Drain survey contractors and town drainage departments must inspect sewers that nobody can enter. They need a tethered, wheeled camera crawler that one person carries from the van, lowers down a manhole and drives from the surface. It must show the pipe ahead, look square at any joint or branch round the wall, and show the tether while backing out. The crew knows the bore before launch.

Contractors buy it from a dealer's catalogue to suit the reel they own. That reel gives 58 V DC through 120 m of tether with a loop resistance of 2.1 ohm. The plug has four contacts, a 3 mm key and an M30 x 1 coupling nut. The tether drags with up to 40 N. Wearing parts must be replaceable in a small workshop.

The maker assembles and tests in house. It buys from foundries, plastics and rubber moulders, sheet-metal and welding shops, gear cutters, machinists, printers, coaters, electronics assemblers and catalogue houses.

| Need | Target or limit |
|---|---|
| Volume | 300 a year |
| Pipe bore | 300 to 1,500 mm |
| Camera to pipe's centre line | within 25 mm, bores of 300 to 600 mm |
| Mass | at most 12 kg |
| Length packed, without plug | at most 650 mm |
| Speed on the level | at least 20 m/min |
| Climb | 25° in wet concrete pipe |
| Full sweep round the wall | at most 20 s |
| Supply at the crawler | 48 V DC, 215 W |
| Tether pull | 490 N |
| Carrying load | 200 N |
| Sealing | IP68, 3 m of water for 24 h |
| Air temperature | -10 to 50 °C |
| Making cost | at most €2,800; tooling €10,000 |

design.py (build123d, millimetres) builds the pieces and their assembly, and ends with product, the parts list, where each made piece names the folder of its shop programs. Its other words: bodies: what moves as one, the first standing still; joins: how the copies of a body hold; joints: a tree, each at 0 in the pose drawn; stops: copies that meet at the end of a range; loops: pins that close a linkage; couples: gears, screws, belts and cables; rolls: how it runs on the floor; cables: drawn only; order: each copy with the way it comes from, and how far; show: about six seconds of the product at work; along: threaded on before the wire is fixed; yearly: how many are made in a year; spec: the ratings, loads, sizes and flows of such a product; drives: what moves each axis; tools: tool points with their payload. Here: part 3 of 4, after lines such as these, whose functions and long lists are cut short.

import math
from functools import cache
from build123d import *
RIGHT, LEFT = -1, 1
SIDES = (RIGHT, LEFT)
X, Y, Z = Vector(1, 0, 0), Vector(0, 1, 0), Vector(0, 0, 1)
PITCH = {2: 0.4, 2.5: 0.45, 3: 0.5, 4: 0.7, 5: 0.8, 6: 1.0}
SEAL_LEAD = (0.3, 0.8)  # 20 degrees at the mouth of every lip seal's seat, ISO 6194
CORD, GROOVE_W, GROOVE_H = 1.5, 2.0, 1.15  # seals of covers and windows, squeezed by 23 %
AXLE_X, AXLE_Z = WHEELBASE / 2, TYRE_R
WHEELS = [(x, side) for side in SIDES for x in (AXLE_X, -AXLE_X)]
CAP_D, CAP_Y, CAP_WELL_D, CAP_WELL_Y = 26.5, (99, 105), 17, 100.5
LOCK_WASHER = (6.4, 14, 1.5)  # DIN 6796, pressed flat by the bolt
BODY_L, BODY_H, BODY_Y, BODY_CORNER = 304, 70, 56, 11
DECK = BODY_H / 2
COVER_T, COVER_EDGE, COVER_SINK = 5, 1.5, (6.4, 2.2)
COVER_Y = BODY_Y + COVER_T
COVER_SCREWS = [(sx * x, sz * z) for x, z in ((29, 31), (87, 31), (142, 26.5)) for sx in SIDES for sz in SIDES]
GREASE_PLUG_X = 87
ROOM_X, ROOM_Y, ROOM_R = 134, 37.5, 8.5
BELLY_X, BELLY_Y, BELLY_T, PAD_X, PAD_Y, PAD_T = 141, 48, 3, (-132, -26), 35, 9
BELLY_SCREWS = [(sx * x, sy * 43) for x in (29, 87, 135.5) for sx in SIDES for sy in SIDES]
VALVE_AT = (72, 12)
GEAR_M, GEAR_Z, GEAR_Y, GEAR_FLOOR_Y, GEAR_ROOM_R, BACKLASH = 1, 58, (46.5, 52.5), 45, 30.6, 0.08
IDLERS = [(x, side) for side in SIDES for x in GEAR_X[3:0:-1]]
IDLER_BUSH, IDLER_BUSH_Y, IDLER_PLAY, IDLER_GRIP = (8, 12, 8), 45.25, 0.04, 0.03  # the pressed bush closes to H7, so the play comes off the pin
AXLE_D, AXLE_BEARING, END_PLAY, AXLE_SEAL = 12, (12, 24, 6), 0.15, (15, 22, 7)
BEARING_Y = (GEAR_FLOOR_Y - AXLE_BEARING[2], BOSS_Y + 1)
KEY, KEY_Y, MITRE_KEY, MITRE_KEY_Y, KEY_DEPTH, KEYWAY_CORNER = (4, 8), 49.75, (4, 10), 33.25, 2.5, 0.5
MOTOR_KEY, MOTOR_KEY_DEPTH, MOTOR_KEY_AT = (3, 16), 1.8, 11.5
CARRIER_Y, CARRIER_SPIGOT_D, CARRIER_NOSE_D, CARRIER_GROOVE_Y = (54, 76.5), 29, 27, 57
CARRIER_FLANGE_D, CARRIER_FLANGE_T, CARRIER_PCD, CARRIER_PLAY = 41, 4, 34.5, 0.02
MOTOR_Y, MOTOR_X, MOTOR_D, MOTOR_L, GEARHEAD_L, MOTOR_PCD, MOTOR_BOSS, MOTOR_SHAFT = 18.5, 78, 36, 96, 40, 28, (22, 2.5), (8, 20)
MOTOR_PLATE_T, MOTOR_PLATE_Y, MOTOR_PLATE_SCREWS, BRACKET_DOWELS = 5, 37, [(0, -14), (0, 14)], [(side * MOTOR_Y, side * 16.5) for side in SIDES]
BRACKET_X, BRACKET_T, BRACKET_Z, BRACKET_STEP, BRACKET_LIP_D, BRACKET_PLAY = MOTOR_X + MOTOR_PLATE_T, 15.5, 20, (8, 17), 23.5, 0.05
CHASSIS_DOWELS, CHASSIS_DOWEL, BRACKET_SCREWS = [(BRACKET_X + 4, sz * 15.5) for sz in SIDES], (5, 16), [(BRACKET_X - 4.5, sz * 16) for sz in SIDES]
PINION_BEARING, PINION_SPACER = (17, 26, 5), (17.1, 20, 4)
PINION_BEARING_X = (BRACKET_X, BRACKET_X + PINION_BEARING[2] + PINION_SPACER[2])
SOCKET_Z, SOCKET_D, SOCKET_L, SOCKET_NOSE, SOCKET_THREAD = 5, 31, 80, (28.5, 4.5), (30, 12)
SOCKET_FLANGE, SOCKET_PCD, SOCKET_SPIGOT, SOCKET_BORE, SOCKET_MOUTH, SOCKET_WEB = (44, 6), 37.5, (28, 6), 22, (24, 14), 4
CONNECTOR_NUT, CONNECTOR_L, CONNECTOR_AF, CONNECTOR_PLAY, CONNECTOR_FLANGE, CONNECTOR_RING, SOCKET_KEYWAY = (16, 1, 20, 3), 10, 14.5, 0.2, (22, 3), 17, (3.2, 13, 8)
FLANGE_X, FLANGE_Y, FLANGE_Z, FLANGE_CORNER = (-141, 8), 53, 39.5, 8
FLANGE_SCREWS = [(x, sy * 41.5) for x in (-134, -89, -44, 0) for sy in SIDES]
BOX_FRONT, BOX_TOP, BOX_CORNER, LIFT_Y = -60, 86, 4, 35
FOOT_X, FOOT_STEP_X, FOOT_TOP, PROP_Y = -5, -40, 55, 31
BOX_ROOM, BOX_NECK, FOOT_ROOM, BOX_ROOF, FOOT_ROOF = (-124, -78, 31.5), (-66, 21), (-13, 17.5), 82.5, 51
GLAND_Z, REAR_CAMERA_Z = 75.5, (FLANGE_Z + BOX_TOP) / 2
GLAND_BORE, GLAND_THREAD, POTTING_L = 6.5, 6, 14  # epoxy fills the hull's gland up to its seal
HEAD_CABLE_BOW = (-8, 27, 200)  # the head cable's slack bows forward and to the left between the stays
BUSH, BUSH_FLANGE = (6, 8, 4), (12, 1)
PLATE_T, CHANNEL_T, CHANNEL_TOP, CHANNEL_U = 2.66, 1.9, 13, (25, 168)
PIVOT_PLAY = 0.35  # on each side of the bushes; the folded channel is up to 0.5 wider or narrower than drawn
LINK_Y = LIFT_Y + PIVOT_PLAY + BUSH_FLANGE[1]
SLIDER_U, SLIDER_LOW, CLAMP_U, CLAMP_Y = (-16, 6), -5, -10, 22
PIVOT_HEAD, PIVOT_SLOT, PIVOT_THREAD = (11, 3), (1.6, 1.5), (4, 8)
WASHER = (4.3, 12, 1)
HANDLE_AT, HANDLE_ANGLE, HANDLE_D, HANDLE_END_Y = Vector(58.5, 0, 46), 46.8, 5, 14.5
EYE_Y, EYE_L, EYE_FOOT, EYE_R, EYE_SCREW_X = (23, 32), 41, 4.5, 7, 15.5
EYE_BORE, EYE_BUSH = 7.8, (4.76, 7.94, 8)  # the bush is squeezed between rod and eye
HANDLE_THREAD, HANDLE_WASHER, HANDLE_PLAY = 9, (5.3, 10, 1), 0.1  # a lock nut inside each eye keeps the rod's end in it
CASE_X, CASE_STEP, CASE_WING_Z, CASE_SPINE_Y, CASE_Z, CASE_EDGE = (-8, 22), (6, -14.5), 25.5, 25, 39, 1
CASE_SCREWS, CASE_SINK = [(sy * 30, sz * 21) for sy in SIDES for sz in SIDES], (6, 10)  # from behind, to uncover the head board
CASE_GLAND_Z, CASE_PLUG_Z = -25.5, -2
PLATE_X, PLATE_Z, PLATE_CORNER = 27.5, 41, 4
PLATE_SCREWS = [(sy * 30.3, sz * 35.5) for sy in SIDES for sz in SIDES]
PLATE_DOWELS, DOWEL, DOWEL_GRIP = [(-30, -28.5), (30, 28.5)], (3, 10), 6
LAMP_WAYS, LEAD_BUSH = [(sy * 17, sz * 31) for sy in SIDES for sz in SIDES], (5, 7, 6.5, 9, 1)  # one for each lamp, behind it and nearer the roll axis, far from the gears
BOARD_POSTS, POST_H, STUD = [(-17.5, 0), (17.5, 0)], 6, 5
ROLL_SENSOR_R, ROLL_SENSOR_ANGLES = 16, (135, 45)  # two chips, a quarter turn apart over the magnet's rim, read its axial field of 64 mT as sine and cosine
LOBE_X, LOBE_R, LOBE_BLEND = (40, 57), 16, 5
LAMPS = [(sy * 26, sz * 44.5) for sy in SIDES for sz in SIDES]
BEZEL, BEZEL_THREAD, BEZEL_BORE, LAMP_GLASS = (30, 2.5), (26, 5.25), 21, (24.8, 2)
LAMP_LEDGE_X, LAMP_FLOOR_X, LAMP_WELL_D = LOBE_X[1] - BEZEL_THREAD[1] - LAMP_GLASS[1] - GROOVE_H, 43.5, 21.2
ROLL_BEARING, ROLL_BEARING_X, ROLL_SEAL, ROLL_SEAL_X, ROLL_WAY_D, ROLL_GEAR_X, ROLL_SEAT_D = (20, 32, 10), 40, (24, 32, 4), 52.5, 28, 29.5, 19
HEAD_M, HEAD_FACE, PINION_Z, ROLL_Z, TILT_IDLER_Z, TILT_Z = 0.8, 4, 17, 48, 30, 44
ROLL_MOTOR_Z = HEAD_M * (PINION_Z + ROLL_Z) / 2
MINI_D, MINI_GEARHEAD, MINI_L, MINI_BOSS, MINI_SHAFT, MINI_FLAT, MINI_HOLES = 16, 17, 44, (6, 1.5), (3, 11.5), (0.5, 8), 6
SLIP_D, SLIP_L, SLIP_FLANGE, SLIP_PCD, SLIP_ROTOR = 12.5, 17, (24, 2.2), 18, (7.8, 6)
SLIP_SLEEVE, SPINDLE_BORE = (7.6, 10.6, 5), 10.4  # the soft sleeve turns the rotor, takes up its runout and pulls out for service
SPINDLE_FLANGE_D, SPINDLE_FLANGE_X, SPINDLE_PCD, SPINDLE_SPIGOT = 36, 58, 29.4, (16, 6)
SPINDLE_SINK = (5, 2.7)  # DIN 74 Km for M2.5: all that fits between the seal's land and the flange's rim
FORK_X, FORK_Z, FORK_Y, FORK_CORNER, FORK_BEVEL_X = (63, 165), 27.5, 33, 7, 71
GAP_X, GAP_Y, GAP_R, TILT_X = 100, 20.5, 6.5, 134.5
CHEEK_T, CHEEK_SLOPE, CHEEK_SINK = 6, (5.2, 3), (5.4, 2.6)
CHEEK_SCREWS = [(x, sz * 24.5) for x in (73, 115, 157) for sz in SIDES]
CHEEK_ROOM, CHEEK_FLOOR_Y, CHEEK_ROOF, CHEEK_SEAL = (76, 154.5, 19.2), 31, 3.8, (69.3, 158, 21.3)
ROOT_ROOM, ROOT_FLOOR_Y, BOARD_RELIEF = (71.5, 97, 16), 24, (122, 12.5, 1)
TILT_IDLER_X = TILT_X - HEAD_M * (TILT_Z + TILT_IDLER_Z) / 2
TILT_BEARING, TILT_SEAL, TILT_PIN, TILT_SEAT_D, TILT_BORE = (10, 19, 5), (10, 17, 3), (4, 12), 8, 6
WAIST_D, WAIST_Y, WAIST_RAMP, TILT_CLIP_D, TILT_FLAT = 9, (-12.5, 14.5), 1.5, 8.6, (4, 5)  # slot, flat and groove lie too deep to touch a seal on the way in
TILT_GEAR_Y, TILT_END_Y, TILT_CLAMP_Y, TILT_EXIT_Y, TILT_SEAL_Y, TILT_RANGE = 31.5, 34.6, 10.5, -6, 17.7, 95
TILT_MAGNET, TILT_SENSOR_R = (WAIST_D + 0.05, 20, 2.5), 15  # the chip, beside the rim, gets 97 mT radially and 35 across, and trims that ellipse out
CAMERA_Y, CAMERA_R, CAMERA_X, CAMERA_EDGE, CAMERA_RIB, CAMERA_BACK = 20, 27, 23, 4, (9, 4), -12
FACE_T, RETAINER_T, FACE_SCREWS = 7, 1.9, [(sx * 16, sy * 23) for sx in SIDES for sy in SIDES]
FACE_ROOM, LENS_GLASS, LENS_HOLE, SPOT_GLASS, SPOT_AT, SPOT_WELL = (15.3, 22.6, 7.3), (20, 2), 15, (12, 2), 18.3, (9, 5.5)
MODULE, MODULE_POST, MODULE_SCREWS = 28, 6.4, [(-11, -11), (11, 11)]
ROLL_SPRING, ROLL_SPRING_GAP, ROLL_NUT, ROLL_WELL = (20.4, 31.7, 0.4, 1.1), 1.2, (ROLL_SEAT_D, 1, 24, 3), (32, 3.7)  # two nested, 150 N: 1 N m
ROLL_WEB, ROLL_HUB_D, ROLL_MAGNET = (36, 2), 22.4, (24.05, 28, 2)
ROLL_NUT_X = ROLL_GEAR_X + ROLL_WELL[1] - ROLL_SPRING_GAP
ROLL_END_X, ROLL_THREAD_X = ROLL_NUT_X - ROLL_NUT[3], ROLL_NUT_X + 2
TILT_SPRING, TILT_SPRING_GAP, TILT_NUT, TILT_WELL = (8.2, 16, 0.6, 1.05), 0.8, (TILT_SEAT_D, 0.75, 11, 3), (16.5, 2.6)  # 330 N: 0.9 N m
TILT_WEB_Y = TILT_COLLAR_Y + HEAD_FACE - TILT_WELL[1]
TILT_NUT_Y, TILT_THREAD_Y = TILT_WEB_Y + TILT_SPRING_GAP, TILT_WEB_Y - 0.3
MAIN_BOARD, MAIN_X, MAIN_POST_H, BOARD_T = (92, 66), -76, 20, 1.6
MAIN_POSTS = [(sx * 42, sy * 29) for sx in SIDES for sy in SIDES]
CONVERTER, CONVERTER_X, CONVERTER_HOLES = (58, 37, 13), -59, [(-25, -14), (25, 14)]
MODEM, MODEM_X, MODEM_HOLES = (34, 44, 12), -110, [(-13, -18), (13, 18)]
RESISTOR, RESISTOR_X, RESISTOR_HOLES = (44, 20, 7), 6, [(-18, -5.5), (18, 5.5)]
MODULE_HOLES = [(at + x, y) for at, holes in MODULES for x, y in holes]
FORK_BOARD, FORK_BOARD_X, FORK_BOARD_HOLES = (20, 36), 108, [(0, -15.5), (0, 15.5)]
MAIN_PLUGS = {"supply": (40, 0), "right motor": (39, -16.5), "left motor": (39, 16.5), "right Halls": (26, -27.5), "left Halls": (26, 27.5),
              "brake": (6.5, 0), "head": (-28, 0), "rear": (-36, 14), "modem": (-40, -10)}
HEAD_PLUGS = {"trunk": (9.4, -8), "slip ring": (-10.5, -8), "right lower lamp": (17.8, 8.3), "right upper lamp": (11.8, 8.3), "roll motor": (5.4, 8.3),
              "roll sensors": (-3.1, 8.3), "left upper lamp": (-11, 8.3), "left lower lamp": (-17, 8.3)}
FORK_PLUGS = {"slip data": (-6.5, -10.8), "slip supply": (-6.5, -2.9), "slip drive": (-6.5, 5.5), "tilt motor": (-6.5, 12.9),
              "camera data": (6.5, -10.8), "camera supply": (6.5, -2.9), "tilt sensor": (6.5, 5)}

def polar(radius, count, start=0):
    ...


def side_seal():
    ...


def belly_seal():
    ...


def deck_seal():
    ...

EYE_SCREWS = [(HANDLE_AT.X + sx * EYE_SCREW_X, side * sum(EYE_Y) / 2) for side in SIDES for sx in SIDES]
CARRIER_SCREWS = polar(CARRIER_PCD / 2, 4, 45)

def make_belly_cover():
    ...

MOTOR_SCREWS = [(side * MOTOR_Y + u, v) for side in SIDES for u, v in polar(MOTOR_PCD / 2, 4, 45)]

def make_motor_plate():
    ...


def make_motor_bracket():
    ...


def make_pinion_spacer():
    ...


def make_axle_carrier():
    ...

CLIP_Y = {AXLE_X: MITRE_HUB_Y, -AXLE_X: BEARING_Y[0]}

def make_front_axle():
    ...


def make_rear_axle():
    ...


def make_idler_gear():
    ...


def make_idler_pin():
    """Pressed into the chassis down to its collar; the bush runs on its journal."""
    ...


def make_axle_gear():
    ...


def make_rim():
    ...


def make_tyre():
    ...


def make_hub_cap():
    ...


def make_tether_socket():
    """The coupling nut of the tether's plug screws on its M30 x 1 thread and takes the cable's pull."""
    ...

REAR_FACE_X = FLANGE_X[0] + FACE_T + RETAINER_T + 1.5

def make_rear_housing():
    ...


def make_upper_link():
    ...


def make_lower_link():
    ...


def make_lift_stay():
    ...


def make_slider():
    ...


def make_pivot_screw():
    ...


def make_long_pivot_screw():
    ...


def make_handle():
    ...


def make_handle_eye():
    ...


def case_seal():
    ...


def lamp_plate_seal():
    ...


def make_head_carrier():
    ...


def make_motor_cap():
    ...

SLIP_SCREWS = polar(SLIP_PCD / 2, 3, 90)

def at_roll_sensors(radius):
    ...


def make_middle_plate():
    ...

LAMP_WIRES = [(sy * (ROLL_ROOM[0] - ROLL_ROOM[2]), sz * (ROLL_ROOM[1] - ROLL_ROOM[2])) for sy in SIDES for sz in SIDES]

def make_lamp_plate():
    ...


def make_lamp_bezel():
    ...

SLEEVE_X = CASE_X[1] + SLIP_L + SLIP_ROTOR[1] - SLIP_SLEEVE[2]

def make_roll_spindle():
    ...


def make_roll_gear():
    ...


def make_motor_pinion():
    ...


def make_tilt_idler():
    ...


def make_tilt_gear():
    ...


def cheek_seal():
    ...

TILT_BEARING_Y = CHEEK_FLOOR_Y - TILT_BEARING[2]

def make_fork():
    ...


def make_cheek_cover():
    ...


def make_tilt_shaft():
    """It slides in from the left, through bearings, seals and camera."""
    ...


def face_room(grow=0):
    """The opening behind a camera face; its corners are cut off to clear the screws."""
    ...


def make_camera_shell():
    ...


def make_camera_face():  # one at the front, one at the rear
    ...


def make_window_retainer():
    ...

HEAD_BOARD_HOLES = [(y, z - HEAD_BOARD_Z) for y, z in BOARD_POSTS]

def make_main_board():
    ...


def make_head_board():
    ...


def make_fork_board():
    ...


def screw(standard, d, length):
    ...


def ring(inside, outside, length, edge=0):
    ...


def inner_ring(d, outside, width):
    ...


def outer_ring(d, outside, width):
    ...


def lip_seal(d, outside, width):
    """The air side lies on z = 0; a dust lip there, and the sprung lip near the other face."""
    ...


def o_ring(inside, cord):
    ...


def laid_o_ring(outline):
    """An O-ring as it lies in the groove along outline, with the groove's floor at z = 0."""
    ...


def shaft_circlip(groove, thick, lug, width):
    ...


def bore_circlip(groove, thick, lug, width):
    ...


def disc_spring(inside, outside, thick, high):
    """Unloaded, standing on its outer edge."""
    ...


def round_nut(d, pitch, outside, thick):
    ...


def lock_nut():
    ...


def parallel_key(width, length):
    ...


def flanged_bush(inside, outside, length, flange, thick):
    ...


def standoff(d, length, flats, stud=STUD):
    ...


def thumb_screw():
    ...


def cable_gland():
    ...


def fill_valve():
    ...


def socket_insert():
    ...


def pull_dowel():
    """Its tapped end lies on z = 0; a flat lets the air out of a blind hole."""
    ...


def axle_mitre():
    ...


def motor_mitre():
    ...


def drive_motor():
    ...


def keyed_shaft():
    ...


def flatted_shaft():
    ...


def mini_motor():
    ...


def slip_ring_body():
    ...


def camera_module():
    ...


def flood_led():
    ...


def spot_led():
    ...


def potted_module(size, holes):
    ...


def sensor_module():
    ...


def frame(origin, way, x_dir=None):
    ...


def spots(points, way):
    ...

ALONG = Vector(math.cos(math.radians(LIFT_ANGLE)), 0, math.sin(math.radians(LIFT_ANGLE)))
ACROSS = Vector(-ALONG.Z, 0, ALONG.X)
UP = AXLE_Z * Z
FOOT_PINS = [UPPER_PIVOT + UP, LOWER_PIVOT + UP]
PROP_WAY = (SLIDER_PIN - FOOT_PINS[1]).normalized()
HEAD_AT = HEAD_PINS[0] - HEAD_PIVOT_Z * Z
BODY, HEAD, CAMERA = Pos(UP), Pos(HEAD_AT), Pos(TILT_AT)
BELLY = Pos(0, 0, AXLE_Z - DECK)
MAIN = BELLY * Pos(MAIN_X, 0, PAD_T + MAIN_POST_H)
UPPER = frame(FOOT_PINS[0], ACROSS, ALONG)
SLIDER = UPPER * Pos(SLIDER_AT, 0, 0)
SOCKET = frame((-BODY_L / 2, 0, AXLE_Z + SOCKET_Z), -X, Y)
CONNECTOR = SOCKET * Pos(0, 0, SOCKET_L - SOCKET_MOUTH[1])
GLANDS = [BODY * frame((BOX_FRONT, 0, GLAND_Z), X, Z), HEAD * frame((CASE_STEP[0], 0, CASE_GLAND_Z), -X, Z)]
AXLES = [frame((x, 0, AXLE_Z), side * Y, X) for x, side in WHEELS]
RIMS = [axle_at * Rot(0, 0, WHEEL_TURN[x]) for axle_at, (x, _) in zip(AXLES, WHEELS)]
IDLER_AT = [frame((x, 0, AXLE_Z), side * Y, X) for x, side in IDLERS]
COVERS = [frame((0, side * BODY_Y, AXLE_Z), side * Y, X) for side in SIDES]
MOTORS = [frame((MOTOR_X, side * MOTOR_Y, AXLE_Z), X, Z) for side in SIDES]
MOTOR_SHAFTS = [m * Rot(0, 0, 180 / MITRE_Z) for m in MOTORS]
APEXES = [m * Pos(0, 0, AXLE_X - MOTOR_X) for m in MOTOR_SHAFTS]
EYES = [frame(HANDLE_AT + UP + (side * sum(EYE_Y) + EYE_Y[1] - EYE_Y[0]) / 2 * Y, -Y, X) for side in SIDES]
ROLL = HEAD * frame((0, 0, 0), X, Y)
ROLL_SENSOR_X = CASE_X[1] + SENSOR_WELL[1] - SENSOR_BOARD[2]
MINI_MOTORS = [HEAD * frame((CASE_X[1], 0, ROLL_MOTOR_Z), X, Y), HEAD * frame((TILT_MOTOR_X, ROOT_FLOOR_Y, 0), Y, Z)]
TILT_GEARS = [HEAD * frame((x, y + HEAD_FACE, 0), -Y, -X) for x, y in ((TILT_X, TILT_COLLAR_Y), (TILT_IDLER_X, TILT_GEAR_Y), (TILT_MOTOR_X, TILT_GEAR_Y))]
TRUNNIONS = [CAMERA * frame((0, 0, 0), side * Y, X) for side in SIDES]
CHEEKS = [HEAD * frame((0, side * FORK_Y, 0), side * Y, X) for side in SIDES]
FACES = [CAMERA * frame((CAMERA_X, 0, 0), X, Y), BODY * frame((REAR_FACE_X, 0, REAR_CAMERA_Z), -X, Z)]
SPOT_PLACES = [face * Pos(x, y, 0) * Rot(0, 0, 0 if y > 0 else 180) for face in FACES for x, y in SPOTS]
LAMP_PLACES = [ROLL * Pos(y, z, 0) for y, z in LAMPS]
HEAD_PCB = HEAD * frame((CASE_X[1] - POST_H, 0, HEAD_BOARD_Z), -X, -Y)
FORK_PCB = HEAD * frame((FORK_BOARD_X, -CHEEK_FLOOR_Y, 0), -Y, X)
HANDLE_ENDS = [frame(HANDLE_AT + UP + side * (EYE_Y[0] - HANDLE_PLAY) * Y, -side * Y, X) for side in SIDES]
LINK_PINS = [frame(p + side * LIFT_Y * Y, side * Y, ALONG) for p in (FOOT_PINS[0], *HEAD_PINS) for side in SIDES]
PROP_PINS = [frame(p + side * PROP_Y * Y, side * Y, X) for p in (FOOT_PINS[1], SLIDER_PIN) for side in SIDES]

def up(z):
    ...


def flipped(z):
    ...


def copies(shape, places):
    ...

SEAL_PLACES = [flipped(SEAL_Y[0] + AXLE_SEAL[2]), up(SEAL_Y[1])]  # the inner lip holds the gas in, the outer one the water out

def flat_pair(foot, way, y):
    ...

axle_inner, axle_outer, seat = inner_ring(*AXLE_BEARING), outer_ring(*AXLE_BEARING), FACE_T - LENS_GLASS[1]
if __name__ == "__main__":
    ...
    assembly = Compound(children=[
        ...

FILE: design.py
        *copies(screw("ISO7045", 3, 8), [c * Pos(x, y, COVER_T - COVER_SINK[1]) for c in COVERS for x, y in COVER_SCREWS]),  # Cover screw
        *copies(screw("ISO7380", 5, 5), [c * Pos(GREASE_PLUG_X, 0, COVER_T) for c in COVERS] + [HEAD * frame((CASE_X[0], 0, CASE_PLUG_Z), -X)]),  # Sealing plug
        BODY * Pos(*VALVE_AT, DECK) * fill_valve(),  # Fill valve-1
        BELLY * make_belly_cover(),  # Belly cover-1
        BELLY * flipped(BELLY_T + GROOVE_H) * laid_o_ring(belly_seal()),  # Belly seal-1
        *copies(screw("ISO10642", 3, 8), [BELLY * Pos(x, y, 0) * flipped(0) for x, y in BELLY_SCREWS]),  # Belly screw
        *copies(make_front_axle(), AXLES[::2]),  # Front axle
        *copies(make_rear_axle(), AXLES[1::2]),  # Rear axle
        *copies(axle_inner, [a * up(y) for y in BEARING_Y for a in AXLES]),  # Axle bearing inner ring
        *copies(axle_outer, [a * up(y) for y in BEARING_Y for a in AXLES]),  # Axle bearing outer ring
        *copies(lip_seal(*AXLE_SEAL), [a * at for at in SEAL_PLACES for a in AXLES]),  # Axle seal
        *copies(make_axle_carrier(), AXLES),  # Axle carrier
        *copies(o_ring(26.5, CORD), [a * up(CARRIER_GROOVE_Y + GROOVE_W / 2) for a in AXLES]),  # Carrier O-ring
        *copies(screw("ISO7380", 3, 8), [a * Pos(u, v, COVER_Y + CARRIER_FLANGE_T) for a in AXLES for u, v in CARRIER_SCREWS]),  # Carrier screw
        *copies(make_axle_gear(), AXLES),  # Axle gear
        *copies(parallel_key(*KEY), [a * frame((AXLE_D / 2 - KEY_DEPTH, 0, KEY_Y), X, Z) for a in AXLES]),  # Axle key
        *copies(parallel_key(*MITRE_KEY), [a * frame((AXLE_D / 2 - KEY_DEPTH, 0, MITRE_KEY_Y), X, Z) for a in AXLES[::2]]),  # Mitre key
        *copies(shaft_circlip(11.5, 1, 3.3, 2.1), [a * up(CLIP_Y[x] - 1) for a, (x, _) in zip(AXLES, WHEELS)]),  # Axle circlip
        *copies(make_idler_gear(), [a * Rot(0, 0, 180 / GEAR_Z if x else 0) for a, (x, _) in zip(IDLER_AT, IDLERS)]),  # Idler gear
        *copies(ring(*IDLER_BUSH, 0.4), [a * up(IDLER_BUSH_Y) for a in IDLER_AT]),  # Idler bush
        *copies(make_idler_pin(), IDLER_AT),  # Idler pin
        *copies(axle_mitre(), [a * flipped(MOTOR_Y) for a in AXLES[::2]]),  # Axle mitre gear
        *copies(motor_mitre(), APEXES),  # Motor mitre gear
        *copies(inner_ring(*PINION_BEARING), [m * up(x - MOTOR_X) for x in PINION_BEARING_X for m in MOTORS]),  # Pinion bearing inner ring
        *copies(outer_ring(*PINION_BEARING), [m * up(x - MOTOR_X) for x in PINION_BEARING_X for m in MOTORS]),  # Pinion bearing outer ring
        *copies(make_pinion_spacer(), [m * up(PINION_BEARING_X[1] - PINION_SPACER[2] - MOTOR_X) for m in MOTORS]),  # Pinion spacer
        *copies(drive_motor(), MOTORS),  # Drive motor
        *copies(keyed_shaft(), MOTOR_SHAFTS),  # Drive motor shaft
        *copies(parallel_key(*MOTOR_KEY), [m * frame((MOTOR_SHAFT[0] / 2 - MOTOR_KEY_DEPTH, 0, MOTOR_KEY_AT), X, Z) for m in MOTOR_SHAFTS]),  # Motor key
        BODY * Pos(MOTOR_X, 0, 0) * make_motor_plate(),  # Motor plate-1
        *copies(screw("ISO10642", 3, 10), spots([(BRACKET_X, y, AXLE_Z + z) for y, z in MOTOR_SCREWS], X)),  # Motor screw
        BODY * Pos(BRACKET_X, 0, 0) * make_motor_bracket(),  # Motor bracket-1
        *copies(ring(0, *DOWEL, 0.3), spots([(BRACKET_X + DOWEL_GRIP, y, AXLE_Z + z) for y, z in BRACKET_DOWELS], -X)),  # Bracket dowel
        *copies(screw("ISO4762", 4, 12), spots([(MOTOR_X, y, AXLE_Z + z) for y, z in MOTOR_PLATE_SCREWS], -X)),  # Motor plate screw
        *copies(pull_dowel(), [frame((x, side * GEAR_FLOOR_Y, AXLE_Z + z), -side * Y, X) for side in SIDES for x, z in CHASSIS_DOWELS]),  # Chassis dowel
        *copies(screw("ISO10642", 4, 14), [frame((x, side * GEAR_FLOOR_Y, AXLE_Z + z), side * Y) for side in SIDES for x, z in BRACKET_SCREWS]),  # Bracket screw
        *copies(make_rim(), RIMS),  # Rim
        *copies(make_tyre(), AXLES),  # Tyre
        *copies(make_hub_cap(), AXLES),  # Hub cap
        *copies(ring(*LOCK_WASHER), [a * up(CAP_WELL_Y) for a in AXLES]),  # Wheel lock washer
        *copies(screw("ISO4017", 6, 16), [a * up(CAP_WELL_Y + LOCK_WASHER[2]) for a in AXLES]),  # Wheel bolt
        SOCKET * make_tether_socket(),  # Tether socket-1
        CONNECTOR * socket_insert(),  # Tether connector-1
        CONNECTOR * up(GROOVE_H - CORD / 2) * o_ring(CONNECTOR_RING, CORD),  # Connector O-ring-1
        CONNECTOR * flipped(-SOCKET_WEB) * round_nut(*CONNECTOR_NUT),  # Connector nut-1

        SOCKET * up(-2 - GROOVE_W / 2) * o_ring(25.5, CORD),  # Socket O-ring-1
        *copies(screw("ISO4762", 3, 12), [SOCKET * Pos(u, v, SOCKET_FLANGE[1]) for u, v in polar(SOCKET_PCD / 2, 4, 45)]),  # Socket screw
        BELLY * Pos(CONVERTER_X, 0, PAD_T) * potted_module(CONVERTER, CONVERTER_HOLES),  # Power converter-1
        BELLY * Pos(MODEM_X, 0, PAD_T) * potted_module(MODEM, MODEM_HOLES),  # Line modem-1
        BELLY * Pos(RESISTOR_X, 0, PAD_T) * potted_module(RESISTOR, RESISTOR_HOLES),  # Brake resistor-1
        *copies(screw("ISO4762", 3, 10), [BELLY * Pos(x, y, PAD_T + 5) for x, y in MODULE_HOLES]),  # Module screw
        *copies(standoff(3, MAIN_POST_H, 5.5), [MAIN * Pos(x, y, -MAIN_POST_H) for x, y in MAIN_POSTS]),  # Main standoff
        MAIN * make_main_board(),  # Main board-1
        *copies(screw("ISO7045", 3, 6), [MAIN * Pos(x, y, BOARD_T) for x, y in MAIN_POSTS]),  # Main board screw
        BODY * make_rear_housing(),  # Rear housing-1
        BODY * up(DECK - GROOVE_H) * laid_o_ring(deck_seal()),  # Deck seal-1
        *copies(screw("ISO10642", 3, 10), [BODY * Pos(x, y, FLANGE_Z) for x, y in FLANGE_SCREWS]),  # Housing screw
        *copies(cable_gland(), GLANDS),  # Cable gland
        GLANDS[0] * up(-GLAND_THREAD) * ring(0, GLAND_BORE, POTTING_L),  # Cable potting-1
        UPPER * make_upper_link(),  # Upper link-1
        *copies(make_lower_link(), flat_pair(FOOT_PINS[1], ALONG, LINK_Y)),  # Lower link
        *copies(make_lift_stay(), flat_pair(FOOT_PINS[1], PROP_WAY, PROP_Y + PIVOT_PLAY + BUSH_FLANGE[1])),  # Lift stay
        *copies(flanged_bush(*BUSH, *BUSH_FLANGE), [p * flipped(PIVOT_PLAY + BUSH_FLANGE[1]) for p in LINK_PINS + [p * up(BUSH[2]) for p in PROP_PINS[:2]] + PROP_PINS]),  # Pivot bush
        *copies(make_pivot_screw(), LINK_PINS),  # Pivot screw
        *copies(make_long_pivot_screw(), PROP_PINS),  # Long pivot screw
        SLIDER * make_slider(),  # Slider-1
        *copies(ring(*WASHER), [SLIDER * Pos(CLAMP_U, side * CLAMP_Y, CHANNEL_TOP) for side in SIDES]),  # Clamp washer
        *copies(thumb_screw(), [SLIDER * Pos(CLAMP_U, side * CLAMP_Y, CHANNEL_TOP + WASHER[2]) for side in SIDES]),  # Thumb screw
        Pos(HANDLE_AT + UP) * Rot(0, HANDLE_ANGLE - 180, 0) * make_handle(),  # Handle-1
        *copies(make_handle_eye(), EYES),  # Handle eye
        *copies(ring(*EYE_BUSH), [e * up(0.5) for e in EYES]),  # Friction bush
        *copies(ring(*HANDLE_WASHER), HANDLE_ENDS),  # Handle washer
        *copies(lock_nut(), [e * up(HANDLE_WASHER[2]) for e in HANDLE_ENDS]),  # Handle nut
        *copies(screw("ISO7045", 4, 12), [BODY * Pos(x, y, DECK + EYE_FOOT) for x, y in EYE_SCREWS]),  # Eye screw
        HEAD * make_head_carrier(),  # Head carrier-1
        HEAD * frame((CASE_X[0], 0, ROLL_MOTOR_Z), -X) * make_motor_cap(),  # Motor cap-1
        HEAD * frame((CASE_X[0] + 1, 0, ROLL_MOTOR_Z), -X) * o_ring(18.5, CORD),  # Cap O-ring-1
        ROLL * up(CASE_X[1] - GROOVE_H) * laid_o_ring(case_seal()),  # Carrier seal-1
        HEAD * make_middle_plate(),  # Middle plate-1
        *copies(screw("ISO4762", 3, 16), [ROLL * Pos(y, z, 0) * flipped(CASE_SINK[1]) for y, z in CASE_SCREWS]),  # Head carrier screw
        *copies(flanged_bush(*LEAD_BUSH), [ROLL * Pos(y, z, PLATE_X) for y, z in LAMP_WAYS]),  # Lead bush
        *copies(screw("ISO7045", 3, 10), [ROLL * Pos(y, z, 0) * flipped(CASE_X[1]) for y, z in PLATE_SCREWS]),  # Plate screw
        *copies(ring(0, *DOWEL, 0.3), [ROLL * Pos(y, z, PLATE_X + DOWEL_GRIP - DOWEL[1]) for y, z in PLATE_DOWELS]),  # Plate dowel
        HEAD * make_lamp_plate(),  # Lamp plate-1
        ROLL * flipped(PLATE_X + GROOVE_H) * laid_o_ring(lamp_plate_seal()),  # Lamp plate seal-1
        *copies(flood_led(), [p * up(LAMP_FLOOR_X) for p in LAMP_PLACES]),  # Flood LED
        *copies(o_ring(22, CORD), [p * up(LAMP_LEDGE_X + CORD / 2) for p in LAMP_PLACES]),  # Lamp O-ring
        *copies(ring(0, *LAMP_GLASS), [p * up(LAMP_LEDGE_X + GROOVE_H) for p in LAMP_PLACES]),  # Lamp glass
        *copies(make_lamp_bezel(), [p * up(LOBE_X[1]) * Rot(0, 0, 90) for p in LAMP_PLACES]),  # Lamp bezel
        *copies(standoff(2.5, POST_H, 5), [ROLL * Pos(y, z, 0) * flipped(CASE_X[1]) for y, z in BOARD_POSTS]),  # Head standoff
        HEAD_PCB * make_head_board(),  # Head board-1
        *copies(screw("ISO7045", 2.5, 5), [HEAD_PCB * Pos(x, y, BOARD_T) for x, y in HEAD_BOARD_HOLES]),  # Head board screw
        *copies(mini_motor(), MINI_MOTORS),  # Head motor
        *copies(flatted_shaft(), [m * Rot(0, 0, 90) for m in MINI_MOTORS]),  # Head motor shaft
        *copies(screw("ISO4762", 2, 6), [m * Pos(side * MINI_HOLES, 0, 3.2) for m in MINI_MOTORS for side in SIDES]),  # Head motor screw
        *copies(make_motor_pinion(), [HEAD * frame((ROLL_GEAR_X, 0, ROLL_MOTOR_Z), X, Z), TILT_GEARS[2] * Rot(0, 0, 180)]),  # Motor pinion
        ROLL * up(CASE_X[1]) * slip_ring_body(),  # Slip ring body-1
        ROLL * up(CASE_X[1] + 1) * ring(0, SLIP_ROTOR[0], SLIP_L - 1 + SLIP_ROTOR[1]),  # Slip ring rotor-1
        *copies(screw("ISO7380", 2.5, 6), [ROLL * Pos(u, v, 0) * flipped(CASE_X[1] - SLIP_FLANGE[1]) for u, v in SLIP_SCREWS]),  # Slip ring screw
        ROLL * up(SLEEVE_X) * ring(*SLIP_SLEEVE),  # Slip ring sleeve-1
        *copies(sensor_module(), [ROLL * Rot(0, 0, a - 90) * Pos(0, ROLL_SENSOR_R, ROLL_SENSOR_X) for a in ROLL_SENSOR_ANGLES]),  # Roll sensor
        ROLL * up(ROLL_END_X) * ring(*ROLL_MAGNET),  # Roll magnet-1
        ROLL * up(ROLL_BEARING_X) * inner_ring(*ROLL_BEARING),  # Roll bearing inner ring-1
        ROLL * up(ROLL_BEARING_X) * outer_ring(*ROLL_BEARING),  # Roll bearing outer ring-1
        ROLL * up(ROLL_BEARING_X - 1.2) * bore_circlip(33.7, 1.2, 5.4, 3.2),  # Roll circlip-1
        ROLL * up(ROLL_SEAL_X) * lip_seal(*ROLL_SEAL),  # Roll seal-1
        ROLL * make_roll_spindle(),  # Roll spindle-1
        HEAD * frame((ROLL_GEAR_X, 0, 0), X, Z) * make_roll_gear(),  # Roll gear-1
        *copies(disc_spring(*ROLL_SPRING), [ROLL * flipped(ROLL_GEAR_X + ROLL_WELL[1] - k * ROLL_SPRING[2]) for k in (0, 1)]),  # Roll clutch spring
        ROLL * flipped(ROLL_NUT_X) * round_nut(*ROLL_NUT),  # Roll clutch nut-1
        ROLL * up(FORK_X[0] + 2 + GROOVE_W / 2) * o_ring(13.5, CORD),  # Spindle O-ring-1
        *copies(screw("ISO4762", 2.5, 6), [ROLL * Pos(u, v, 0) * flipped(SPINDLE_FLANGE_X + SPINDLE_SINK[1]) for u, v in polar(SPINDLE_PCD / 2, 4, 45)]),  # Spindle screw
        HEAD * make_fork(),  # Fork-1
        *copies(make_cheek_cover(), CHEEKS),  # Cheek cover
        *copies(laid_o_ring(cheek_seal()), [c * up(-GROOVE_H) for c in CHEEKS]),  # Cheek seal
        *copies(screw("ISO7045", 2.5, 8), [c * Pos(x, y, CHEEK_T - CHEEK_SINK[1]) for c in CHEEKS for x, y in CHEEK_SCREWS]),  # Cheek screw
        *copies(inner_ring(*TILT_BEARING), [t * up(TILT_BEARING_Y) for t in TRUNNIONS]),  # Tilt bearing inner ring
        *copies(outer_ring(*TILT_BEARING), [t * up(TILT_BEARING_Y) for t in TRUNNIONS]),  # Tilt bearing outer ring
        *copies(lip_seal(*TILT_SEAL), [t * flipped(TILT_BEARING_Y - SEAL_LEAD[1]) for t in TRUNNIONS]),  # Tilt seal
        TRUNNIONS[1] * make_tilt_shaft(),  # Tilt shaft-1
        TILT_GEARS[0] * make_tilt_gear(),  # Tilt gear-1
        TRUNNIONS[1] * up(TILT_WEB_Y) * disc_spring(*TILT_SPRING),  # Tilt clutch spring-1
        TRUNNIONS[1] * up(TILT_NUT_Y) * round_nut(*TILT_NUT),  # Tilt clutch nut-1
        TILT_GEARS[1] * Rot(0, 0, 180 / TILT_IDLER_Z) * make_tilt_idler(),  # Tilt idler-1
        HEAD * frame((TILT_IDLER_X, CHEEK_FLOOR_Y - 7, 0), Y) * ring(0, *TILT_PIN, 0.4),  # Tilt idler pin-1
        TRUNNIONS[0] * up(CHEEK_FLOOR_Y) * shaft_circlip(TILT_CLIP_D, 1, 3.3, 1.7),  # Tilt circlip-1
        TRUNNIONS[0] * up(TILT_END_Y - TILT_MAGNET[2]) * ring(*TILT_MAGNET),  # Tilt magnet-1
        TRUNNIONS[0] * Pos(0, TILT_SENSOR_R, CHEEK_FLOOR_Y) * sensor_module(),  # Tilt sensor-1
        FORK_PCB * make_fork_board(),  # Fork board-1
        *copies(screw("ISO4762", 2, 6), [FORK_PCB * Pos(x, y, BOARD_T) for x, y in FORK_BOARD_HOLES]),  # Fork board screw
        CAMERA * make_camera_shell(),  # Camera shell-1
        *copies(o_ring(9.8, 1), [t * up(TILT_SEAL_Y) for t in TRUNNIONS]),  # Shell O-ring
        CAMERA * frame((TILT_FLAT[0] + 5, TILT_CLAMP_Y, 0), X) * screw("ISO4026", 4, 5),  # Tilt set screw-1
        *copies(make_camera_face(), FACES),  # Camera face
        *copies(laid_o_ring(face_room(1.9)), [f * flipped(GROOVE_H) for f in FACES]),  # Face seal
        *copies(camera_module(), FACES),  # Camera module
        *copies(screw("ISO4762", 2, 12), [f * Pos(x, y, 0) * flipped(-MODULE_POST - BOARD_T) for f in FACES for x, y in MODULE_SCREWS]),  # Camera screw
        *copies(o_ring(17, CORD), [f * up(seat - GROOVE_H + CORD / 2) for f in FACES]),  # Lens O-ring
        *copies(ring(0, *LENS_GLASS), [f * up(seat) for f in FACES]),  # Lens glass
        *copies(spot_led(), [p * up(FACE_T - SPOT_WELL[1]) for p in SPOT_PLACES]),  # Spot LED
        *copies(o_ring(9, CORD), [p * up(seat - GROOVE_H + CORD / 2) for p in SPOT_PLACES]),  # Spot O-ring
        *copies(ring(0, *SPOT_GLASS), [p * up(seat) for p in SPOT_PLACES]),  # Spot glass
        *copies(make_window_retainer(), [f * up(FACE_T) for f in FACES]),  # Window retainer
        *copies(screw("ISO7380", 2.5, 12), [f * Pos(x, y, FACE_T + RETAINER_T) for f in FACES for x, y in FACE_SCREWS]),  # Face screw
    ])


# ---- The product

def n(name, *numbers):
    return [f"{name}-{k}" for k in numbers]


def every(name, count):
    return n(name, *range(1, count + 1))


def made(name, material="aluminium 6061-T6", finish="#a3a19c matt anodised aluminium", **more):
    return {name: {"folder": name.lower().replace(" ", "_"), "material": material, "finish": finish, **more}}


def bought(name, sold_as, material=None, finish=None, grams=None, **more):
    return {name: {key: value for key, value in {"bought": sold_as, "material": material, "finish": finish, "grams": grams, **more}.items() if value is not None}}


def thread(male, d, pitch, z0, z1, x=0, y=0):
    return {"male": male, "d": d, "pitch": pitch, "from": [x, y, z0], "to": [x, y, z1]}


def put(names, way=None, travel=30, **more):
    return {"put": [names] if isinstance(names, str) else names, **({"from": list(way), "travel": travel} if way is not None else {}), **more}


def group(name, *steps):
    return {"group": name, "steps": list(steps)}


def hinge(name, on, moves, at, axis=Y, **more):
    return {"name": name, "type": "hinge", "on": on, "moves": moves, "at": list(at), "axis": list(axis), **more}


def bearing(name, *numbers):
    return n(f"{name} bearing outer ring", *numbers) + n(f"{name} bearing inner ring", *numbers)


STEEL, BRIGHT, RUBBER = "stainless steel", "bright aluminium", "black rubber"
DRIVE = "brushless planetary gear motor 36 mm, 24 V, 50 W, 71:1, 57 rpm, 5 N m, Hall sensors, keyed 8 mm shaft"
MITRE = "stock mitre gear, module 1.5, 20 teeth, face 7, case-hardened 60 HRC"
MINI = "planetary gear motor 16 mm, 24 V, 12 rpm, 0.25 N m"
ROLL_BALLS = "double-row angular contact ball bearing 3804-2RS, 20 x 32 x 10"
SLIP = "capsule slip ring 12.5 mm, 12 circuits, 2 A"
SCREWS = {"Cover screw": "ISO7045 M3x8", "Belly screw": "ISO10642 M3x8", "Carrier screw": "ISO7380 M3x8", "Motor plate screw": "ISO4762 M4x12", "Motor screw": "ISO10642 M3x10",
          "Bracket screw": "ISO10642 M4x14", "Wheel bolt": "ISO4017 M6x16", "Socket screw": "ISO4762 M3x12", "Module screw": "ISO4762 M3x10", "Main board screw": "ISO7045 M3x6",
          "Housing screw": "ISO10642 M3x10", "Eye screw": "ISO7045 M4x12", "Head carrier screw": "ISO4762 M3x16", "Plate screw": "ISO7045 M3x10", "Head board screw": "ISO7045 M2.5x5",
          "Head motor screw": "ISO4762 M2x6", "Slip ring screw": "ISO7380 M2.5x6", "Spindle screw": "ISO4762 M2.5x6", "Cheek screw": "ISO7045 M2.5x8", "Tilt set screw": "ISO4026 M4x5",
          "Camera screw": "ISO4762 M2x12", "Face screw": "ISO7380 M2.5x12", "Plate dowel": "ISO2338 3x10", "Tilt idler pin": "ISO2338 4x12",
          "Bracket dowel": "ISO2338 3x10", "Fork board screw": "ISO4762 M2x6", "Handle washer": "ISO7089 M5", "Handle nut": "ISO7040 M5"}
O_RINGS = {"Carrier O-ring": "26.5x1.5", "Socket O-ring": "25.5x1.5", "Cap O-ring": "18.5x1.5", "Lamp O-ring": "22x1.5", "Spindle O-ring": "13.5x1.5", "Shell O-ring": "9.8x1",
           "Connector O-ring": "17x1.5", "Lens O-ring": "17x1.5", "Spot O-ring": "9x1.5"}
LAID_SEALS = {"Side seal": side_seal, "Belly seal": belly_seal, "Deck seal": deck_seal, "Carrier seal": case_seal, "Lamp plate seal": lamp_plate_seal, "Cheek seal": cheek_seal,
              "Face seal": lambda: face_room(1.9)}
PIVOT = [thread(True, PIVOT_THREAD[0], PITCH[PIVOT_THREAD[0]], -1.3, -PIVOT_THREAD[1])]


def tapped_for(points, d, pitch, deep):
    return [{"male": False, "d": d, "pitch": pitch, "from": list(p), "to": list(Vector(p) + deep * way)} for p, way in points]


def pivot_holes(points):
    return tapped_for([(p, -math.copysign(1, p.Y) * Y) for p in points], PIVOT_THREAD[0], PITCH[PIVOT_THREAD[0]], PIVOT_THREAD[1] + 1)


def wheel_body(k):
    front = k % 2
    return [*n("Front axle" if front else "Rear axle", (k + 1) // 2), *n("Axle bearing inner ring", k, k + 4), *n("Axle key", k), *n("Axle gear", k), *n("Axle circlip", k),
            *n("Rim", k), *n("Tyre", k), *n("Hub cap", k), *n("Wheel lock washer", k), *n("Wheel bolt", k),
            *(n("Mitre key", (k + 1) // 2) + n("Axle mitre gear", (k + 1) // 2) if front else [])]


def face_parts(k):
    return [f"{name}-{k}" for name in ("Camera face", "Face seal", "Camera module", "Lens O-ring", "Lens glass", "Window retainer")] + \
        [f"{name}-{j}" for name in ("Camera screw", "Spot LED", "Spot O-ring", "Spot glass") for j in (2 * k - 1, 2 * k)] + n("Face screw", *range(4 * k - 3, 4 * k + 1))


def face_steps(k, out):
    two = (2 * k - 1, 2 * k)
    return [group(f"camera face {k}", put(f"Camera face-{k}"), put(n("Spot LED", *two), out), put(n("Lens O-ring", k) + n("Spot O-ring", *two), out),
                  put(n("Lens glass", k) + n("Spot glass", *two), out), put(f"Camera module-{k}", -out), put(n("Camera screw", *two), -out), put(f"Face seal-{k}", -out)),
            put(f"@camera face {k}", out, 40), put(f"Window retainer-{k}", out), put(n("Face screw", *range(4 * k - 3, 4 * k + 1)), out)]


def axle_steps(s):
    """The axles of one side: s is 1 on the right, 2 on the left."""
    out, pair, idlers = SIDES[s - 1] * Y, (2 * s - 1, 2 * s), range(3 * s - 2, 3 * s + 1)
    steps = [put(n("Idler pin", *idlers), out)]
    for k, name in zip(pair, ("Front axle", "Rear axle")):
        steps += [group(f"axle {k}", put(f"{name}-{s}"), put(bearing("Axle", k + 4), -out, 40), put(f"Axle key-{k}", X, 10), put(f"Axle gear-{k}", -out, 40),
                        put(bearing("Axle", k), -out)), put(f"@axle {k}", out, 50)]
    return steps + [put(f"Mitre key-{s}", path=[[2.7, 0, 0], list(-3 * out), [0, 0, -50]]), put(f"Axle mitre gear-{s}", path=[list(-16 * out), [0, 0, -60]]),
                    put(n("Axle circlip", *pair), path=[list(-6 * out), [0, 0, -60]])]


def flank_steps(s):
    out, pair, idlers = SIDES[s - 1] * Y, (2 * s - 1, 2 * s), range(3 * s - 2, 3 * s + 1)
    steps = [step for k in idlers for step in (group(f"idler {k}", put(f"Idler gear-{k}"), put(f"Idler bush-{k}", out, 15)), put(f"@idler {k}", out))]
    steps += [put(f"Side seal-{s}", out, 55), put(f"Side cover-{s}", out, 55), put(n("Cover screw", *range(12 * s - 11, 12 * s + 1)) + n("Sealing plug", s), out)]
    for k in pair:
        steps += [group(f"axle carrier {k}", put(f"Axle carrier-{k}"), put(f"Axle seal-{k + 4}", -out), put(f"Axle seal-{k}", -out), put(f"Carrier O-ring-{k}", -out)),
                  put(f"@axle carrier {k}", out, 55), put(n("Carrier screw", *range(4 * k - 3, 4 * k + 1)), out, 45)]
    return steps


def wheel_steps(k):
    out = WHEELS[k - 1][1] * Y
    return [group(f"wheel {k}", put(f"Rim-{k}"), put(f"Tyre-{k}", out, 40)), put(f"@wheel {k}", out, 40), put(f"Hub cap-{k}", out),
            put(f"Wheel lock washer-{k}", out), put(f"Wheel bolt-{k}", out)]


def link_steps(s):
    out = SIDES[s - 1] * Y
    return [group(f"stay {s}", put(f"Lift stay-{s}"), put(n("Pivot bush", 8 + s, 10 + s), -out, 10)), put(f"@stay {s}", PROP_WAY, 50),
            group(f"lower link {s}", put(f"Lower link-{s}"), put(n("Pivot bush", 4 + s, 6 + s), -out, 10)), put(f"@lower link {s}", ALONG, 50), put(f"Long pivot screw-{s}", out)]


def cheek_steps(s):
    out = SIDES[s - 1] * Y
    return [put(f"Cheek seal-{s}", out), put(f"Cheek cover-{s}", out), put(n("Cheek screw", *range(6 * s - 5, 6 * s + 1)), out)]


CAMERA_STEPS = group(
    "fork", put("Fork-1"), put("Tilt seal-1", -Y), put("Tilt seal-2", Y), put(bearing("Tilt", 1), -Y), put(bearing("Tilt", 2), Y), put("Tilt idler pin-1", Y),
    group("shell", put("Camera shell-1"), put("Shell O-ring-1", -Y), put("Shell O-ring-2", Y)), put("@shell", X, 70),
    group("tilt shaft", put("Tilt shaft-1"), put("Tilt gear-1", Y), put("Tilt clutch spring-1", Y), put("Tilt clutch nut-1", Y)), put("@tilt shaft", Y, 80),
    put("Tilt circlip-1", -Y), put("Tilt magnet-1", -Y), put("Tilt sensor-1", -Y), put("Tilt set screw-1", X), *face_steps(1, X),
    put(["Head motor-2", "Head motor shaft-2"], -Y, 80), put(n("Head motor screw", 3, 4), Y), put("Motor pinion-2", Y), put("Tilt idler-1", Y), *cheek_steps(2),
    put("Fork board-1", -Y), put(every("Fork board screw", 2), -Y),
    group("spindle", put("Roll spindle-1"), put("Spindle O-ring-1", X)), put("@spindle", -X), put(every("Spindle screw", 4), -X, 40))
DRIVE_STEPS = group(
    "head drive", put("Middle plate-1"), put(every("Lead bush", 4), X), put(["Head motor-1", "Head motor shaft-1"], -X), put(n("Head motor screw", 1, 2), X), put("Motor pinion-1", X),
    put(every("Roll sensor", 2), -X), put(["Slip ring body-1", "Slip ring rotor-1"], -X), put(every("Slip ring screw", 3), -X), put("Slip ring sleeve-1", X),
    put(every("Head standoff", 2), -X), put("Head board-1", -X, 45), put(every("Head board screw", 2), -X))
CARRIER_STEPS = group(
    "carrier", put("Head carrier-1"), put("Cable gland-2", -X), put("Sealing plug-3", -X), put("Carrier seal-1", X),
    group("motor cap", put("Motor cap-1"), put("Cap O-ring-1", X)), put("@motor cap", -X))
# As the head drive goes on, the lamps' plugs pass the bushes and the slip ring's pass the spindle. Carrier and right cheek close last, over the plugged boards.
HEAD_STEPS = group(
    "head", put("Lamp plate-1"), put("Roll seal-1", X), put(bearing("Roll", 1), -X, 35), put("Roll circlip-1", -X), put(every("Plate dowel", 2), -X),
    *[put(every(name, 4), X) for name in ("Flood LED", "Lamp O-ring", "Lamp glass", "Lamp bezel")],
    CAMERA_STEPS, put("@fork", X, 40), *[put(name, -X) for name in ("Roll gear-1", *every("Roll clutch spring", 2), "Roll clutch nut-1", "Roll magnet-1", "Lamp plate seal-1")],
    DRIVE_STEPS, put("@head drive", -X, 40), put(every("Plate screw", 4), -X), CARRIER_STEPS, put("@carrier", -X, 55), put(every("Head carrier screw", 4), -X, 40), *cheek_steps(1))
KEY_WAY = MOTOR_SHAFTS[0].x_axis.direction
ORDER = [
    put("Chassis-1"), *axle_steps(1), *axle_steps(2),
    group("motors", put("Motor bracket-1"), put(every("Bracket dowel", 2), -X), *[put(bearing("Pinion", k), -X) for k in (3, 4)], put(every("Motor mitre gear", 2), X),
          put(every("Pinion spacer", 2), -X), *[put(bearing("Pinion", k), -X) for k in (1, 2)],
          group("motor plate", put("Motor plate-1"), *[put([f"Drive motor-{s}", f"Drive motor shaft-{s}"], -X) for s in (1, 2)], put(every("Motor screw", 8), X),
                put(every("Motor key", 2), path=[list(3 * KEY_WAY), [20, 0, 0]])),
          put("@motor plate", -X), put(every("Motor plate screw", 2), -X, 115)),
    put("@motors", path=[[-8, 0, 0], [0, 0, -65]]),
    *[put(n(name, 2 * s - 1, 2 * s), side * Y) for name in ("Chassis dowel", "Bracket screw") for s, side in enumerate(SIDES, 1)], *flank_steps(1), *flank_steps(2),
    group("socket", put("Tether socket-1"), group("connector", put("Tether connector-1"), put("Connector O-ring-1", X)), put("@connector", -X), put("Connector nut-1", X, 80),
          put("Socket O-ring-1", X)),
    put("@socket", -X), put(every("Socket screw", 4), -X), put("Fill valve-1", Z),
    group("housing", put("Rear housing-1"), group("gland", put("Cable gland-1"), put("Cable potting-1", in_place="poured")), put("@gland", X), *face_steps(2, -X)),
    put("Deck seal-1", Z), put("@housing", Z), put(every("Housing screw", 8), Z, 60),
    group("belly", put("Belly cover-1"), put(["Power converter-1", "Line modem-1", "Brake resistor-1"], Z), put(every("Module screw", 6), Z), put(every("Main standoff", 4), Z),
          put("Main board-1", Z), put(every("Main board screw", 4), Z)),
    put("Belly seal-1", -Z), put("@belly", -Z, 45), put(every("Belly screw", 12), -Z),
    group("handle", put("Handle-1"), *[step for s, side in enumerate(SIDES, 1) for step in (
        group(f"eye {s}", put(f"Handle eye-{s}"), put(f"Friction bush-{s}", side * Y, 12)), put(f"@eye {s}", path=[list(-19 * side * Y), [0, 0, -20]]),
        *[put(f"Handle {part}-{s}", path=[list(-10 * side * Y), [0, 0, -20]]) for part in ("washer", "nut")])]),
    put("@handle", Z), put(every("Eye screw", 4), Z),
    *[step for s in (1, 2) for step in link_steps(s)], HEAD_STEPS, put("@head", X, 100), put("Pivot screw-5", -Y), put("Pivot screw-6", Y),
    group("upper link", put("Upper link-1"), put(n("Pivot bush", 1, 3), Y, 10), put(n("Pivot bush", 2, 4), -Y, 10), put("Slider-1", -ACROSS),
          put(every("Clamp washer", 2), ACROSS), put(every("Thumb screw", 2), ACROSS)),
    put("@upper link", ACROSS, 40), *[put(n("Pivot screw", s, s + 2) + n("Long pivot screw", s + 2), side * Y) for s, side in enumerate(SIDES, 1)],
    *[step for k in range(1, 5) for step in wheel_steps(k)]]

SIDE_NAMES = ("right", "left")


def lead(d, colour, body, origin, *stations):
    """A cable through (point, direction) stations, measured from origin; a third entry names another body."""
    return {"d": d, "finish": f"{colour} rubber", "through": [[s[2] if s[2:] else body, list(Vector(origin) + s[0]), list(Vector(s[1]).normalized())] for s in stations]}


def twin(d, apart, body, origin, *stations):
    """A red and a black wire side by side."""
    return [lead(d, colour, body, Vector(origin) + side * 0.55 * d * apart, *stations) for colour, side in (("red", LEFT), ("black", RIGHT))]


def main_plug(name, along=0, across=0, above=0):
    return (MAIN * Pos(*MAIN_PLUGS[name], BOARD_T + above)).position + Vector(along, across)


def head_plug(name, above=0):
    return (HEAD_PCB * Pos(*HEAD_PLUGS[name], BOARD_T + above)).position - HEAD_AT


def fork_plug(name, along=0):
    return (FORK_PCB * Pos(*FORK_PLUGS[name], BOARD_T + 1.5)).position - HEAD_AT + along * X


def lamp_leads(y, z):
    """Straight back through the lamp's own bush, and only behind the middle plate on to the board."""
    sy, sz = math.copysign(1, y), math.copysign(1, z)
    out = (Vector(0, sy * LAMP_WIRES[-1][0], sz * LAMP_WIRES[-1][1]) - Vector(0, y, z)).normalized()
    pad, turn = Vector(LAMP_FLOOR_X + 2.2, y, z) + 8.5 * out, Vector(LAMP_FLOOR_X - 2, y, z) + 15.5 * out
    way, end = Vector(PLATE_X + 1, sy * LAMP_WAYS[-1][0], sz * LAMP_WAYS[-1][1]), head_plug(f"{SIDE_NAMES[y > 0]} {'upper' if z > 0 else 'lower'} lamp")
    down = [((12, end.Y, way.Z - 1), -X), ((4, end.Y, 19), -Z)]
    climb = [((14.5, sy * 18.3, -22), (-0.3, sy * 0.1, 1)), ((11.5, sy * 19.2, -13.5), (-0.6, 0, 1)), ((8, sy * 19.2, -6), (-0.2, 0, 1)), ((7, sy * 18.2, 6), Z)]
    return twin(0.9, Y, "head", HEAD_AT, (pad, out), (pad + 2.7 * out, out), (turn, -X), (way, -X), (way - 7 * X, -X), *(down if z > 0 else climb), (end - 4 * X, X), (end, X))


def roll_sensor_lead(y, z):
    """Over the head board's upper edge to its half of the plug."""
    side = math.copysign(1, y)
    end = head_plug("roll sensors") + 1.5 * side * Y
    return lead(1, "grey", "head", HEAD_AT, ((ROLL_SENSOR_X, y, z), -X), ((CASE_X[1], y, z), -X), ((16, y, 15), -X), ((12.5, side * 9, 16), -side * Y), ((9.5, end.Y, 16), -X),
                ((6.4, end.Y, 12.9), -Z), (end - 4.8 * X, X), (end, X))


def spot_lead(side):
    z = side * (SPOT_AT - 3.4)
    return [((5.5, TILT_EXIT_Y + 2.5, side * 1.5), X), ((9.5, -2, side * 6), side * Z), ((10.5, -1, side * 10), (0.4, 0.2, side)), ((16, -0.45, z), X), ((CAMERA_X + 2.6, -0.45, z), X)]


def spot_link(face, body):
    """Puts the two LEDs of a camera face in series, round the back of the module."""
    y, back = SPOT_AT - 3.4, -MODULE_POST - BOARD_T - 4
    stations = [((0.45, y, 2.6), -Z), ((0.45, y, back + 4), -Z), ((2, y - 4, back), -Y), ((2, 4 - y, back), -Y), ((0.45, -y, back + 4), Z), ((0.45, -y, 2.6), Z)]
    return lead(0.8, "white", body, ORIGIN, *[((face * Pos(at)).position, (face * Pos(way)).position - face.position) for at, way in stations])


def through_fork(plug, z):
    """From the slip ring's rotor round the tilt motor to the fork board."""
    return [((SLEEVE_X + SLIP_SLEEVE[2], 0, z), X), ((ROOT_ROOM[0] - 1.5, 0, z), X), ((76, -6, z), -Y), ((76, -20, z), -Y), ((82, -30, (z + fork_plug(plug).Z) / 2), (1, -0.6, 0)),
            (fork_plug(plug, -7), X), (fork_plug(plug), X)]


def into_camera(plug, z):
    """From the fork board over the magnet and through the hollow tilt shaft."""
    start, over = fork_plug(plug) + z * Z, -TILT_END_Y - 1.2
    return [(start, X), (start + 3 * X, X), ((TILT_X - TILT_MAGNET[1] / 2, over, (start.Z + z) / 2), (8, 0, z - start.Z)), ((TILT_X - 3.9, over, z), X), ((TILT_X + 1.1, over + 5, z), Y),
            ((TILT_X, TILT_EXIT_Y - 4, z), Y, "camera")]


def in_camera(stations):
    return [(Vector(at) + TILT_X * X, way, "camera") for at, way in stations]

FLOOR, ORIGIN = AXLE_Z - DECK + PAD_T, (0, 0, 0)
MODEM_BACK, CONVERTER_FRONT, MOTOR_BACK = MODEM_X - MODEM[0] / 2, CONVERTER_X + CONVERTER[0] / 2, MOTOR_X - MOTOR_L
CONNECTOR_X, REAR_MODULE = -BODY_L / 2 - SOCKET_L + SOCKET_MOUTH[1] + CONNECTOR_L, Vector(REAR_FACE_X + MODULE_POST + BOARD_T, 0, AXLE_Z + REAR_CAMERA_Z)
POLES, CORES = (("red", 1), ("black", -1)), (("red", 1), ("yellow", 0), ("black", -1))
CABLES = [
    lead(4, "grey", "chassis", ORIGIN, (main_plug("head"), Z), ((main_plug("head").X, 0, 126), Z), ((BOX_NECK[0] - 7, 0, AXLE_Z + GLAND_Z), X), ((BOX_FRONT - GLAND_THREAD, 0, AXLE_Z + GLAND_Z), X)),
    lead(6, "#f07818", "chassis", ORIGIN, ((BOX_FRONT - GLAND_THREAD + POTTING_L, 0, AXLE_Z + GLAND_Z), X), ((BOX_FRONT + 19, 0, AXLE_Z + GLAND_Z), X),
         (HEAD_CABLE_BOW, Z, "left stay"), (HEAD_AT + (CASE_STEP[0] - 18, 0, CASE_GLAND_Z), X, "head"), (HEAD_AT + (CASE_STEP[0] + 2, 0, CASE_GLAND_Z), X, "head")),
    lead(2, "grey", "head", HEAD_AT, ((CASE_STEP[0] + 2, 0, CASE_GLAND_Z - 1), X), ((15, -2, -20), (0, -0.5, 1)), (head_plug("trunk", above=1.2) - 4 * Z, Z), (head_plug("trunk", above=1.2), Z)),
    *[lead(1.8, colour, "chassis", ORIGIN, ((CONNECTOR_X, 2 * k, AXLE_Z + SOCKET_Z), X), ((-ROOM_X - 3, 2 * k, AXLE_Z + SOCKET_Z), X), ((MODEM_BACK + 2, 2 * k, 69), -Z),
           ((MODEM_BACK + 2, 2 * k, FLOOR + MODEM[2]), -Z)) for colour, k in POLES],
    *[lead(1.8, colour, "chassis", ORIGIN, ((MODEM_X + MODEM[0] / 2, 2 * k, FLOOR + 6), X), ((CONVERTER_X - CONVERTER[0] / 2, 2 * k, FLOOR + 6), X)) for colour, k in POLES],
    *[lead(2, colour, "chassis", ORIGIN, ((CONVERTER_FRONT, 2 * k, FLOOR + 6), X), ((CONVERTER_FRONT + 9, 2 * k, FLOOR + 15), Z), (main_plug("supply", 15, 2.5 * k, 21), Z),
           (main_plug("supply", 7.5, 2.5 * k, 28.5), -X), (main_plug("supply", 0, 2.5 * k, 21), -Z), (main_plug("supply", 0, 2.5 * k), -Z)) for colour, k in POLES],
    *twin(1.6, Y, "chassis", ORIGIN, ((RESISTOR_X - RESISTOR[0] / 2, 6, FLOOR + 3.5), -X), ((CONVERTER_FRONT + 5, 6.5, FLOOR + 12), Z), (main_plug("supply", 11, 7, 16), Z),
          (main_plug("supply", 0, 7, 26), -X), (main_plug("brake", 9, 0, 26), -X), (main_plug("brake", above=17), -Z), (main_plug("brake"), -Z)),
    lead(2.2, "grey", "chassis", ORIGIN, ((MODEM_BACK + 1.5, MAIN_PLUGS["modem"][1], FLOOR + MODEM[2]), Z), (main_plug("modem", -13, 0, 6), (-0.2, 0, 1)), (main_plug("modem", -7, 0, 17), X),
         (main_plug("modem", above=9), -Z), (main_plug("modem"), -Z)),
    *[lead(d, "black", "chassis", ORIGIN, (main_plug(f"{name} {part}"), Z), (main_plug(f"{name} {part}", above=6), Z), ((MOTOR_BACK - 6, side * y, AXLE_Z + z), X), ((MOTOR_BACK, side * y, AXLE_Z + z), X))
      for name, side in zip(SIDE_NAMES, SIDES) for part, d, y, z in (("motor", 3.2, MOTOR_Y - 2, 13.5), ("Halls", 2.4, MOTOR_Y + 6, 12))],
    lead(2.6, "grey", "chassis", ORIGIN, (main_plug("rear"), Z), (main_plug("rear", 0, -3, 50), Z), (REAR_MODULE + (4, 10, 0), -X), (REAR_MODULE + 10 * Y, -X)),
    *[lead(0.8, colour, "chassis", ORIGIN, (main_plug("rear", 0, 4 * side), Z), (main_plug("rear", 0, 4 * side, 20), Z), (REAR_MODULE + (15, side * (SPOT_AT - 2), -12), Z),
           (REAR_MODULE + (3, side * (SPOT_AT - 3.4), -0.45), -X), ((REAR_FACE_X - 2.6, side * (SPOT_AT - 3.4), REAR_MODULE.Z - 0.45), -X)) for colour, side in POLES],
    spot_link(FACES[1], "chassis"),
    *[wire for y, z in LAMPS for wire in lamp_leads(y, z)],
    *twin(0.9, Y, "head", HEAD_AT, ((CASE_X[1] - MINI_L + 1, 0, ROLL_MOTOR_Z - 6.5), X), ((-2, 0, ROLL_MOTOR_Z - 7), X), (head_plug("roll motor", above=3), X), (head_plug("roll motor"), X)),
    *[roll_sensor_lead(y, z) for y, z in at_roll_sensors(ROLL_SENSOR_R + 2)],
    lead(0.8, "grey", "head", HEAD_AT, ((CASE_X[1] - SLIP_FLANGE[1], 0, 0), -X), ((17.3, 0, -2.5), -Z), ((17.3, 8.5, -9.5), (0, 0.5, -1)), ((14.6, 10.5, -12.5), -X),  # a flat ribbon
         ((11, 10.5, -11.7), (-1, 0, 0.5)), ((7.2, 10.5, -8.7), Z), (head_plug("slip ring", above=4.8), X), (head_plug("slip ring"), X)),
    *[lead(1.4, "grey", "fork", HEAD_AT, *through_fork(plug, 1.6 * side)) for plug, side in (("slip data", -1), ("slip supply", 0), ("slip drive", 1))],
